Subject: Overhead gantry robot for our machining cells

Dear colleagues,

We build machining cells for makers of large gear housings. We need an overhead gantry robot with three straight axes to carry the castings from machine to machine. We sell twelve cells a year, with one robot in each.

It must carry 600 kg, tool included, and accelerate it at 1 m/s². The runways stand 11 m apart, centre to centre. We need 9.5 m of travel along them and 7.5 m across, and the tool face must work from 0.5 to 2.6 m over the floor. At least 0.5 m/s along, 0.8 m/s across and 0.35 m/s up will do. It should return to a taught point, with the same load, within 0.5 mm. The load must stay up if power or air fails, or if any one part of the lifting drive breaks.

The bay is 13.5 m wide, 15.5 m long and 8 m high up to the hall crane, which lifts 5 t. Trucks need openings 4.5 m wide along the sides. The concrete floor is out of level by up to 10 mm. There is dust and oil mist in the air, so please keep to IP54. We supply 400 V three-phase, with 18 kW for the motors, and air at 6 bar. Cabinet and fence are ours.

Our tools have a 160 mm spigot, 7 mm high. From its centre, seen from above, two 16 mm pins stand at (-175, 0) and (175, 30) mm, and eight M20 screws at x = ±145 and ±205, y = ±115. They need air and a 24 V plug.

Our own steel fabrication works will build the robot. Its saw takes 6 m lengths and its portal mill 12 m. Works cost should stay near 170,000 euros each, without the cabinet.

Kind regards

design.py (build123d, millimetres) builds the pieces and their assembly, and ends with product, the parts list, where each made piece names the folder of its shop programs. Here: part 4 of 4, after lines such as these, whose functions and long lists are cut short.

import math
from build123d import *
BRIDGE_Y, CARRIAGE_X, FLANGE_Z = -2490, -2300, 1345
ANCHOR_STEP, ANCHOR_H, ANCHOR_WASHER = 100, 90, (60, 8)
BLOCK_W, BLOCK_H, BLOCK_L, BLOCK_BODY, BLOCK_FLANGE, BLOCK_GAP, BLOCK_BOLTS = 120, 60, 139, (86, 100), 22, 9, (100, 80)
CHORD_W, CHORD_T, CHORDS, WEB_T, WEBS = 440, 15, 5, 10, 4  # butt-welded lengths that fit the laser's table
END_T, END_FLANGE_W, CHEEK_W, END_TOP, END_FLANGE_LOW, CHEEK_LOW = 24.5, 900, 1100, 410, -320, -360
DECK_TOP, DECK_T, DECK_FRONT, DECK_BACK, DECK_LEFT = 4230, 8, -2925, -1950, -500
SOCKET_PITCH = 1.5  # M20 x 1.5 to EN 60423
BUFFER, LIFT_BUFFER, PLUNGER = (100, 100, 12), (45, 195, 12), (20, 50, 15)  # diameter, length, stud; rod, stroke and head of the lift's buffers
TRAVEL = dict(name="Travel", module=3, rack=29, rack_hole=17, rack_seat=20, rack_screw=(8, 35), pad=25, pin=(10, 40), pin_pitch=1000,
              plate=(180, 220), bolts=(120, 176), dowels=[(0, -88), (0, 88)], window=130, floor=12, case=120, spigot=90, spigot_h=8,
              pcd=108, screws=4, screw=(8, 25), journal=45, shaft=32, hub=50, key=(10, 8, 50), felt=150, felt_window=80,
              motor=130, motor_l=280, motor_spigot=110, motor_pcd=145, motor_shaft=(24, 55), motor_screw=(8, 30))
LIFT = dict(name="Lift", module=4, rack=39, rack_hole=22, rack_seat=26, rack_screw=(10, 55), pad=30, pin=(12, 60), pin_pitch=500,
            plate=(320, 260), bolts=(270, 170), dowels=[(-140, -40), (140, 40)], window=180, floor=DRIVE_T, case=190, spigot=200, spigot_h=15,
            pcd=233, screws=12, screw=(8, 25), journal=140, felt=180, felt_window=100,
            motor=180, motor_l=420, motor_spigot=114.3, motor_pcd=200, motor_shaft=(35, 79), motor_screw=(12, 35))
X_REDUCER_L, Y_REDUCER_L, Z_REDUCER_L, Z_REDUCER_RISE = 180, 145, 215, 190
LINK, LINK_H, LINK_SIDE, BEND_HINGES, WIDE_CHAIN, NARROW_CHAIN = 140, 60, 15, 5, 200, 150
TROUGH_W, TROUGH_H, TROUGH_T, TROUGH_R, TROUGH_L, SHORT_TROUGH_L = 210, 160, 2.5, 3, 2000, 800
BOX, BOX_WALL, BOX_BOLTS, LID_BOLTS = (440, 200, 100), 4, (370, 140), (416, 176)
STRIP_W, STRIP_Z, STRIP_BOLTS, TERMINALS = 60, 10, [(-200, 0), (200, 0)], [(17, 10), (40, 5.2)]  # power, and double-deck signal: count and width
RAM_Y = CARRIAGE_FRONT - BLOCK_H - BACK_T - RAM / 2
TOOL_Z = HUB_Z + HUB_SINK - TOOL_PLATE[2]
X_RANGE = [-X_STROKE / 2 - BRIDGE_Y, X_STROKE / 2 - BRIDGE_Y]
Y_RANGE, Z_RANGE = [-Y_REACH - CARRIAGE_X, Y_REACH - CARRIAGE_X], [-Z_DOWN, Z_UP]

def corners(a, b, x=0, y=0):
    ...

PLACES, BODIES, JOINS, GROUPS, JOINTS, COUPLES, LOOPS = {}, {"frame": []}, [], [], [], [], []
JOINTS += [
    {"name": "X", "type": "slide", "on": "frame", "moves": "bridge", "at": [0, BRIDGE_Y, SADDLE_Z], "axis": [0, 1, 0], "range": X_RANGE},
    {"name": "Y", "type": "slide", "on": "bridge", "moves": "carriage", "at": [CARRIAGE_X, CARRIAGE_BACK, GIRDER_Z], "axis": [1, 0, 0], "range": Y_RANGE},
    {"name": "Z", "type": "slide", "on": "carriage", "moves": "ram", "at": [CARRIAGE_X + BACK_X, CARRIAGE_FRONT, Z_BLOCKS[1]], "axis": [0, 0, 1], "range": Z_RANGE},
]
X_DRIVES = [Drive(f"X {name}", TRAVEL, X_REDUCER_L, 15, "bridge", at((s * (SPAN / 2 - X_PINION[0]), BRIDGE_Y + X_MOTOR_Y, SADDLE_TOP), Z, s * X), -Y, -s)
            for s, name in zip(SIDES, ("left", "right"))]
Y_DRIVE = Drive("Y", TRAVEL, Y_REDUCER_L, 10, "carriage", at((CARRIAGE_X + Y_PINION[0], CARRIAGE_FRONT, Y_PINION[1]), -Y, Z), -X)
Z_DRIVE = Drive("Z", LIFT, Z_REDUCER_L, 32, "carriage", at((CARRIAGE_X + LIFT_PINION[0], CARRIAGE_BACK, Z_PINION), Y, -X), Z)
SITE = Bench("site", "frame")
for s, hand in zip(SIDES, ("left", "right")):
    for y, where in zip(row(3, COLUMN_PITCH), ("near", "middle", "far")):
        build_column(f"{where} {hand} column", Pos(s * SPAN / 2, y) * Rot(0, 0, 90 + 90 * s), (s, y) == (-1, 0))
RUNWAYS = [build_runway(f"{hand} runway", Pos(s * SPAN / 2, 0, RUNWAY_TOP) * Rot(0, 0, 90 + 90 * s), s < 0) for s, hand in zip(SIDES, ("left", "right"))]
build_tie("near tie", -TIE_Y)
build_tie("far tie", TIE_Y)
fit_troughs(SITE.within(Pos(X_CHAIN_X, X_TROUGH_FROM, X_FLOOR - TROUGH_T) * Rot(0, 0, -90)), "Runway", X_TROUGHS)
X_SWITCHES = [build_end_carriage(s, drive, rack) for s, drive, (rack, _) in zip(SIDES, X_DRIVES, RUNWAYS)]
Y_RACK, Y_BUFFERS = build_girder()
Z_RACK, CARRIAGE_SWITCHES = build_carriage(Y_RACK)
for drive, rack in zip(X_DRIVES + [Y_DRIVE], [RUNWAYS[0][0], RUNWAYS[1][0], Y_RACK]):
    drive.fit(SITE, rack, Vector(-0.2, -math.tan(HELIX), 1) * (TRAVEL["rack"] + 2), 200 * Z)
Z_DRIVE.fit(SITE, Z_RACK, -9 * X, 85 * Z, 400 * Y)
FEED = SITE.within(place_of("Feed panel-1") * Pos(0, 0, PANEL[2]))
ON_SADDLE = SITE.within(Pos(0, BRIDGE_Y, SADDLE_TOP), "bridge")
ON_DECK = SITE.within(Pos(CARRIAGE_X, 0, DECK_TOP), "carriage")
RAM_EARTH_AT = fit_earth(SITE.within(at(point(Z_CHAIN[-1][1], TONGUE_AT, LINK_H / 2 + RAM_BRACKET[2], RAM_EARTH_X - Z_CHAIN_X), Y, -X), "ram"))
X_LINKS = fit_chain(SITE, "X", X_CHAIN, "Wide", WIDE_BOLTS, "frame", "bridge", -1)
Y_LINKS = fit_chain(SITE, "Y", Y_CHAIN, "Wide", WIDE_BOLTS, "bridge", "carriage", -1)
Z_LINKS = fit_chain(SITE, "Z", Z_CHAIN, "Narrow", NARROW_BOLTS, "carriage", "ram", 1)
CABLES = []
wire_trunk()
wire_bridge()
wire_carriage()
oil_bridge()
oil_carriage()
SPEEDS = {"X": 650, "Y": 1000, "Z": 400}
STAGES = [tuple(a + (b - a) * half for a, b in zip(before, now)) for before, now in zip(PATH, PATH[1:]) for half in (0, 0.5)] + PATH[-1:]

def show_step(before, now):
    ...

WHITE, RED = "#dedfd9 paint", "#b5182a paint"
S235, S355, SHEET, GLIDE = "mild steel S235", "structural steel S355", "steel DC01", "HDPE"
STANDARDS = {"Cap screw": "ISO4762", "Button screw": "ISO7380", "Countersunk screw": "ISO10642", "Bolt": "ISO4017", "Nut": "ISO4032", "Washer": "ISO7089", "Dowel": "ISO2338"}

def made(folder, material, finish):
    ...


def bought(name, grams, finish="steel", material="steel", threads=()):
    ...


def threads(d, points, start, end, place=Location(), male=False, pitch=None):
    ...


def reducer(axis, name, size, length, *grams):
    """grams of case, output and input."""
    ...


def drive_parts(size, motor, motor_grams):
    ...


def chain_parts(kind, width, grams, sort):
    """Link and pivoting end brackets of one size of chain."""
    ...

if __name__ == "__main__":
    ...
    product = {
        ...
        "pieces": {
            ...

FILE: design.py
            "Buffer lug": made("buffer_lug", S355, RED),
            "Draw lug": made("draw_lug", S235, RED),
            "Ram tube": made("ram_tube", S355, RED),
            "Ram back": made("ram_back", S355, RED),
            "Ram rack pad": made("ram_rack_pad", S235, RED),
            "Lift cam": made("lift_cam", S235, "blackened steel"),
            "Ram cap": made("ram_cap", S235, RED),
            "Ram gusset": made("ram_gusset", S235, RED),
            "Ram bracket": made("ram_bracket", S235, RED),
            "Ram flange": made("ram_flange", S355, RED),
            "Ram stop": made("ram_stop", "steel C45", "blackened steel"),
            "Adapter disc": made("adapter_disc", "steel C45", "blackened steel"),
            "Bolt sleeve": made("bolt_sleeve", "steel C45", "zinc steel"),
            "Tool hub": made("tool_hub", S355, "grey paint"),
            "Tool plate": made("tool_plate", S355, "blackened steel"),
            "Travel drive plate": made("travel_drive_plate", S355, RED),
            "Lift drive plate": made("lift_drive_plate", S355, RED),
            "End washer": made("end_washer", S355, "blackened steel"),
            "Felt holder": made("felt_holder", S235, RED),
            "Runway rail": bought("profile guide rail size 45 x 3780, hardened and ground", 33160),
            "Girder rail": bought("profile guide rail size 45 x 3255, hardened and ground", 28560),
            "End rail": bought("profile guide rail size 45 x 315, hardened and ground", 2760),
            "Cover strip": bought("self-adhesive cover strip for rail size 45 x 11340", 700, material="stainless steel"),
            "End cover strip": bought("self-adhesive cover strip for rail size 45 x 315", 20, material="stainless steel"),
            "Rail": bought("profile guide rail size 45 x 3465, hardened and ground", 30400),
            "Guide block": bought("flanged ball guide block size 45, C 103 kN, with wipers and side oil ports", 2800, threads=threads(12, corners(*BLOCK_BOLTS), BLOCK_H, BLOCK_H - BLOCK_FLANGE)),
            "Rail clamp": bought("rail safety brake size 45, 15 kN, closed by springs, opened by air at 20 bar, with release monitor 24 V", 8500, "black paint", threads=threads(12, corners(*BLOCK_BOLTS), BLOCK_H, BLOCK_H - BLOCK_FLANGE - 3)),
            "X rack": bought("helical rack, module 3, 29 x 29, hardened and ground: set of 6 x 2000", 66000),
            "Y rack": bought("helical rack, module 3, 29 x 29, hardened and ground: set of 5 x 2000", 55000),
            "Z rack": bought("helical rack, module 4, 39 x 39, hardened and ground: set of 3 x 1000", 30600),
            "Travel pinion": bought("helical pinion, module 3, 20 teeth, bore 32 with keyway, case-hardened, flanks ground and crowned, quality 6", 840),
            "Lift pinion": bought("helical flange pinion, module 4, 20 teeth, ISO 9409-1-125, case-hardened, flanks ground and crowned, quality 5", 4500),
            "Travel key": bought("parallel key DIN 6885 A {} x {} x {}".format(*TRAVEL["key"]), 30),
            "Hardened washer": bought("hardened washer DIN 6340 13 x 35 x 5", 32, "blackened steel"),
            **drive_parts(TRAVEL, "servo motor 400 V 3 kW 3000 rpm, flange 130, with 24 V brake 16 Nm, thermal protector and absolute encoder", 15000),
            **drive_parts(LIFT, "servo motor 400 V 9 kW 3000 rpm, flange 180, with 24 V brake 70 Nm, thermal protector and absolute encoder", 43000),
            **reducer("X", "planetary reducer size 120, 15:1, 210 Nm, peak 340 Nm, with clamp hub", TRAVEL, X_REDUCER_L, 9020, 1540, 440),
            **reducer("Y", "planetary reducer size 120, 10:1, 180 Nm, peak 290 Nm, with clamp hub", TRAVEL, Y_REDUCER_L, 7380, 1260, 360),
            **reducer("Z", "right-angle planetary reducer size 200 with output flange, 32:1, 1000 Nm, peak 1600 Nm, tilting moment 3300 Nm, with clamp hub", LIFT, Z_REDUCER_L, 54000, 12400, 1600),
            **chain_parts("Wide", WIDE_CHAIN, 420, "for gliding"),
            **chain_parts("Narrow", NARROW_CHAIN, 360, "without back-bend"),
            "Buffer": bought("cellular polyurethane buffer 100 x 100, 1.5 kJ, with stud M12", 750, "#8a4f2a plastic", "polyurethane", threads(12, [(0, 0)], 0, -1.6 * BUFFER[2], male=True)),
            "Lift buffer": bought("hydraulic buffer 45, stroke 50, 1.5 kJ, with stud M12", 1100, "blackened steel", threads=threads(12, [(0, 0)], 0, -1.6 * LIFT_BUFFER[2], male=True)),
            "Lift plunger": bought("hydraulic buffer 45, stroke 50, 1.5 kJ, with stud M12", 370),
            "Scale tape": bought("self-adhesive magnetic scale tape 10 x 2760, absolute", 170, "black plastic", "stainless steel"),
            "Scale reader": bought("magnetic position sensor 24 V for the scale tape, two channels", 90, "black paint", "aluminium"),
            "Oil distributor": bought("oil metering block, six outlets for 4 mm hose, spare ones plugged", 420, "blackened steel"),
            "Travel switch": bought("triple inductive sensor 24 V, range 4: home and two limits on three tracks, M12 plug", 420, "black plastic", "PBT-GF30"),
            # The glands' seals, and the plugs in those that are not used, are left off
            "Junction box": bought("junction box 440 x 200 x 100, IP65, with M25 cable glands and blind plugs", 2600, "light grey paint", "aluminium",
                                   threads(6, corners(*LID_BOLTS), BOX[2], BOX[2] - 16) + threads(6, STRIP_BOLTS, STRIP_Z, 0)),
            "Box lid": bought("lid with gasket for junction box 440 x 200", 950, "light grey paint", "aluminium"),
            "Terminal strip": bought("plug-in terminal strip on DIN rail: 17 power and earth terminals 600 V 57 A, 40 double-deck signal terminals, shield clamps", 900, "grey plastic", "PA6 V0"),
            "Oil pump": bought("automatic lubricator 24 V 5 W, 400 cm3, two outlets", 1200, "dark grey plastic", "PA6-GF30"),
            "Air inlet": bought("lockable air shut-off valve with exhaust, G3/8, 10 bar", 300, "dark grey paint", "aluminium"),
            "Brake valve": bought("3/2 solenoid valve 24 V 5 W, vented when dead, with booster 6 to 20 bar, pressure switch and a through port", 1400, "dark grey paint", "aluminium"),
            "Cable clamp": bought("split cable clamp, strain relief for 11 cables", 600, "black plastic", "PA6 V0"),  # its two halves are drawn as one
            "Toothed lock washer": bought("toothed lock washer DIN 6798 A 8.4", 0.7, "zinc steel"),
            "Earth lug": bought("angled ring lug 16 mm2, M8, for the protective earth", 12, "tin", "copper"),
            **{f"{where} edge guard": bought(f"edge guard profile for {wall} plate", grams, "black rubber", "rubber EPDM")
               for where, wall, grams in (("Cheek", END_T, 65), ("Chord", CHORD_T, 30), ("Deck", DECK_T, 16), ("Trough", TROUGH_T, 15))},
            "Stop station": bought("emergency stop station 24 V, two channels", 220, "yellow plastic", "PC V0"),
            "Stop button": bought("emergency stop station 24 V, two channels", 40, "red plastic", "PC V0"),
            "Hole plug": bought("blind grommet 70", 70, "black rubber", "rubber"),
            "Grommet": bought("cable grommet 25", 5, "black rubber", "rubber"),
            "Tool socket": bought("panel socket M20 x 1.5, 8 pins, 24 V", 60, threads=threads(20, [(0, 0)], 0, -36, male=True, pitch=SOCKET_PITCH)),
            "Air coupling": bought("bulkhead air coupling M20 x 1.5, 10 bar", 70, "brass", "brass", threads(20, [(0, 0)], 0, -36, male=True, pitch=SOCKET_PITCH)),
            # The part that is bonded into the floor is left off
            "Anchor": bought("bonded anchor stud M24", 320, "zinc steel", threads=threads(24, [(0, 0)], 0, ANCHOR_H, male=True)),
            **{piece: {"bought": f"{STANDARDS[kind]} {size}", "finish": "blackened steel" if kind == "Cap screw" or size == "M24x100" else "steel" if kind == "Dowel" else "zinc steel"}
               for piece in PLACES for kind, _, size in [piece.rpartition(" ")] if kind in STANDARDS and size[-1].isdigit()},
            # The lift rack's dowels bridge its pad, and so are hardened
            "Dowel 12x60": bought("hardened dowel pin ISO 8734 {} m6 x {}".format(*LIFT["pin"]), 53),
        },
        "bodies": BODIES,
        # All welds are MAG: fillets, and butts between lengths; beads and edge bevels are left off
        # Runways, girder, end carriages, shelf and ram are stress-relieved and straightened, with their pads set to a laser line.
        # Then the portal mill faces all seats of each and makes the holes of the rails and their datum pins, in one set-up; a runway's bare ends overhang its table.
        # The dowels are m6 and are drawn at their nominal size
        # Cap screws are 12.9 and bolts 8.8. Those on bridge, carriage, ram, rails and racks go in with threadlocker, which no join names
        "joins": JOINS,
        # Each rack, drive plate, girder flange and ram stop is its own jig: once it is set and screwed down,
        # what carries it is drilled from the solid through its pilot holes, and the two are reamed as one.
        "tolerances": {"together": [["Ram stop", "Ram back"], ["Girder flange", "Cheek"], ["Lift drive plate", "Carriage plate"],
                                    *[["Travel drive plate", carrier] for carrier in ("Saddle", "Right saddle", "Carriage plate")]]},
        # The slides' ranges run from buffer to buffer; the controller keeps 5 inside the limit switches, which leaves 10590 x 8670 x 2500.
        # From a limit switch at full speed the drives stop X in 95, Y in 210, and Z in 55 going down and 30 going up.
        "joints": JOINTS,
        "stops": [
            *[{"joint": "X", "at": end, "between": [f"Striker-{k}", buffer]} for k, end, buffer in zip((1, 2), X_RANGE, RUNWAYS[0][1])],
            *[{"joint": "X", "at": end, "between": [f"Striker-{k}", buffer]} for k, end, buffer in zip((3, 4), X_RANGE, RUNWAYS[1][1][::-1])],
            *[{"joint": "Y", "at": end, "between": [f"Striker-{k}", buffer]} for k, end, buffer in zip((5, 6), Y_RANGE, Y_BUFFERS)],
            *[{"joint": "Z", "at": end, "between": [f"Ram stop-{k}", f"Lift plunger-{k}"]} for k, end in enumerate(Z_RANGE, 1)],
        ],
        "loops": LOOPS,
        "couples": COUPLES,
        # X: 2 x 9.55 Nm x 15 x 0.94 / 31.83 mm, the two motors coupled electronically. Y: 9.55 Nm x 10 x 0.96 / 31.83 mm. Z: 28.6 Nm x 32 x 0.92 / 42.44 mm.
        # With 600 kg at 1 m/s2 the racks bear 6.1, 2.2 and 14.4 kN, and the lift's rotor takes 7.4 kN more. The peaks are the drives' current limits.
        # The loaded ram weighs 13 kN, 66% of the rating. The motor's brake holds 4 times that, and the two rail brakes by themselves 2.3 times.
        "drives": [
            {"joint": "X", "by": X_DRIVES[0].by, "rated": 8400, "peak": 16800, "speed": SPEEDS["X"], "brake": True},  # both motors; by names the left one
            {"joint": "Y", "by": Y_DRIVE.by, "rated": 2850, "peak": 5700, "speed": SPEEDS["Y"], "brake": True},
            {"joint": "Z", "by": Z_DRIVE.by, "rated": 19800, "peak": 27700, "speed": SPEEDS["Z"], "brake": True},
        ],
        "tools": [{"on": "Tool plate-1", "at": [CARRIAGE_X, RAM_Y, TOOL_Z], "payload_kg": 600}],
        # Supply, from the cabinet outside the fence to the base box on the left middle column:
        #   400 V three-phase, 50 A, to four servo drives; 24 V 10 A for the brakes; 24 V 4 A for sensors, pumps, valve and tool; each has its breaker in the cabinet.
        # Earth: a 16 mm2 wire through all three chains, with a lug on bare metal of frame, bridge, carriage and ram.
        # X left, X right and Y motors: drives 1 to 3 (7 A, limited to 14 A), each by a 4G2.5 + 2 x 1 cable with its brake pair, and an encoder cable.
        # Z motor: drive 4 (20 A, limited to 28 A), by a 4G6 + 2 x 1.5 cable with its brake pair, and an encoder cable. Each drive switches its own brake.
        # Inputs on the shielded 36 x 0.34 control cable, which branches in the boxes: four travel switches, two release monitors, the pressure switch and the ram's scale.
        # Outputs on it: two oil pumps, the brake valve and the tool socket.
        # Air at 6 bar: from the inlet to the brake valve, and on through its open port to the tool, which keeps its air in a stop.
        # Rail brakes: the safety relay drops the brake valve, which vents both, and the springs close them. A motion monitor trips it when scale and motor encoder disagree.
        #   Z may move only while the pressure switch and both release monitors say open.
        # Stop button: two channels to the safety relay, which takes the torque off all four drives and drops the brakes.
        # The gate switches and stop buttons of the cell's fence, and the pendant's enabling switch, are wired to the same relay in the cabinet
        "cables": CABLES,
        "order": GROUPS + SITE.steps,
        "show": [show_step(before, now) for before, now in zip(STAGES, STAGES[1:])],
        "carries": [{"on": ["Tool plate-1"], "newtons": 5900}],
        "stands": False,
        "mounted": [copy for copy in BODIES["frame"] if copy.startswith(("Anchor-", "Levelling pad-"))],
        "spec": {"grams": 11500000, "volts": 400, "watts": 18000, "ip": 54},
    }
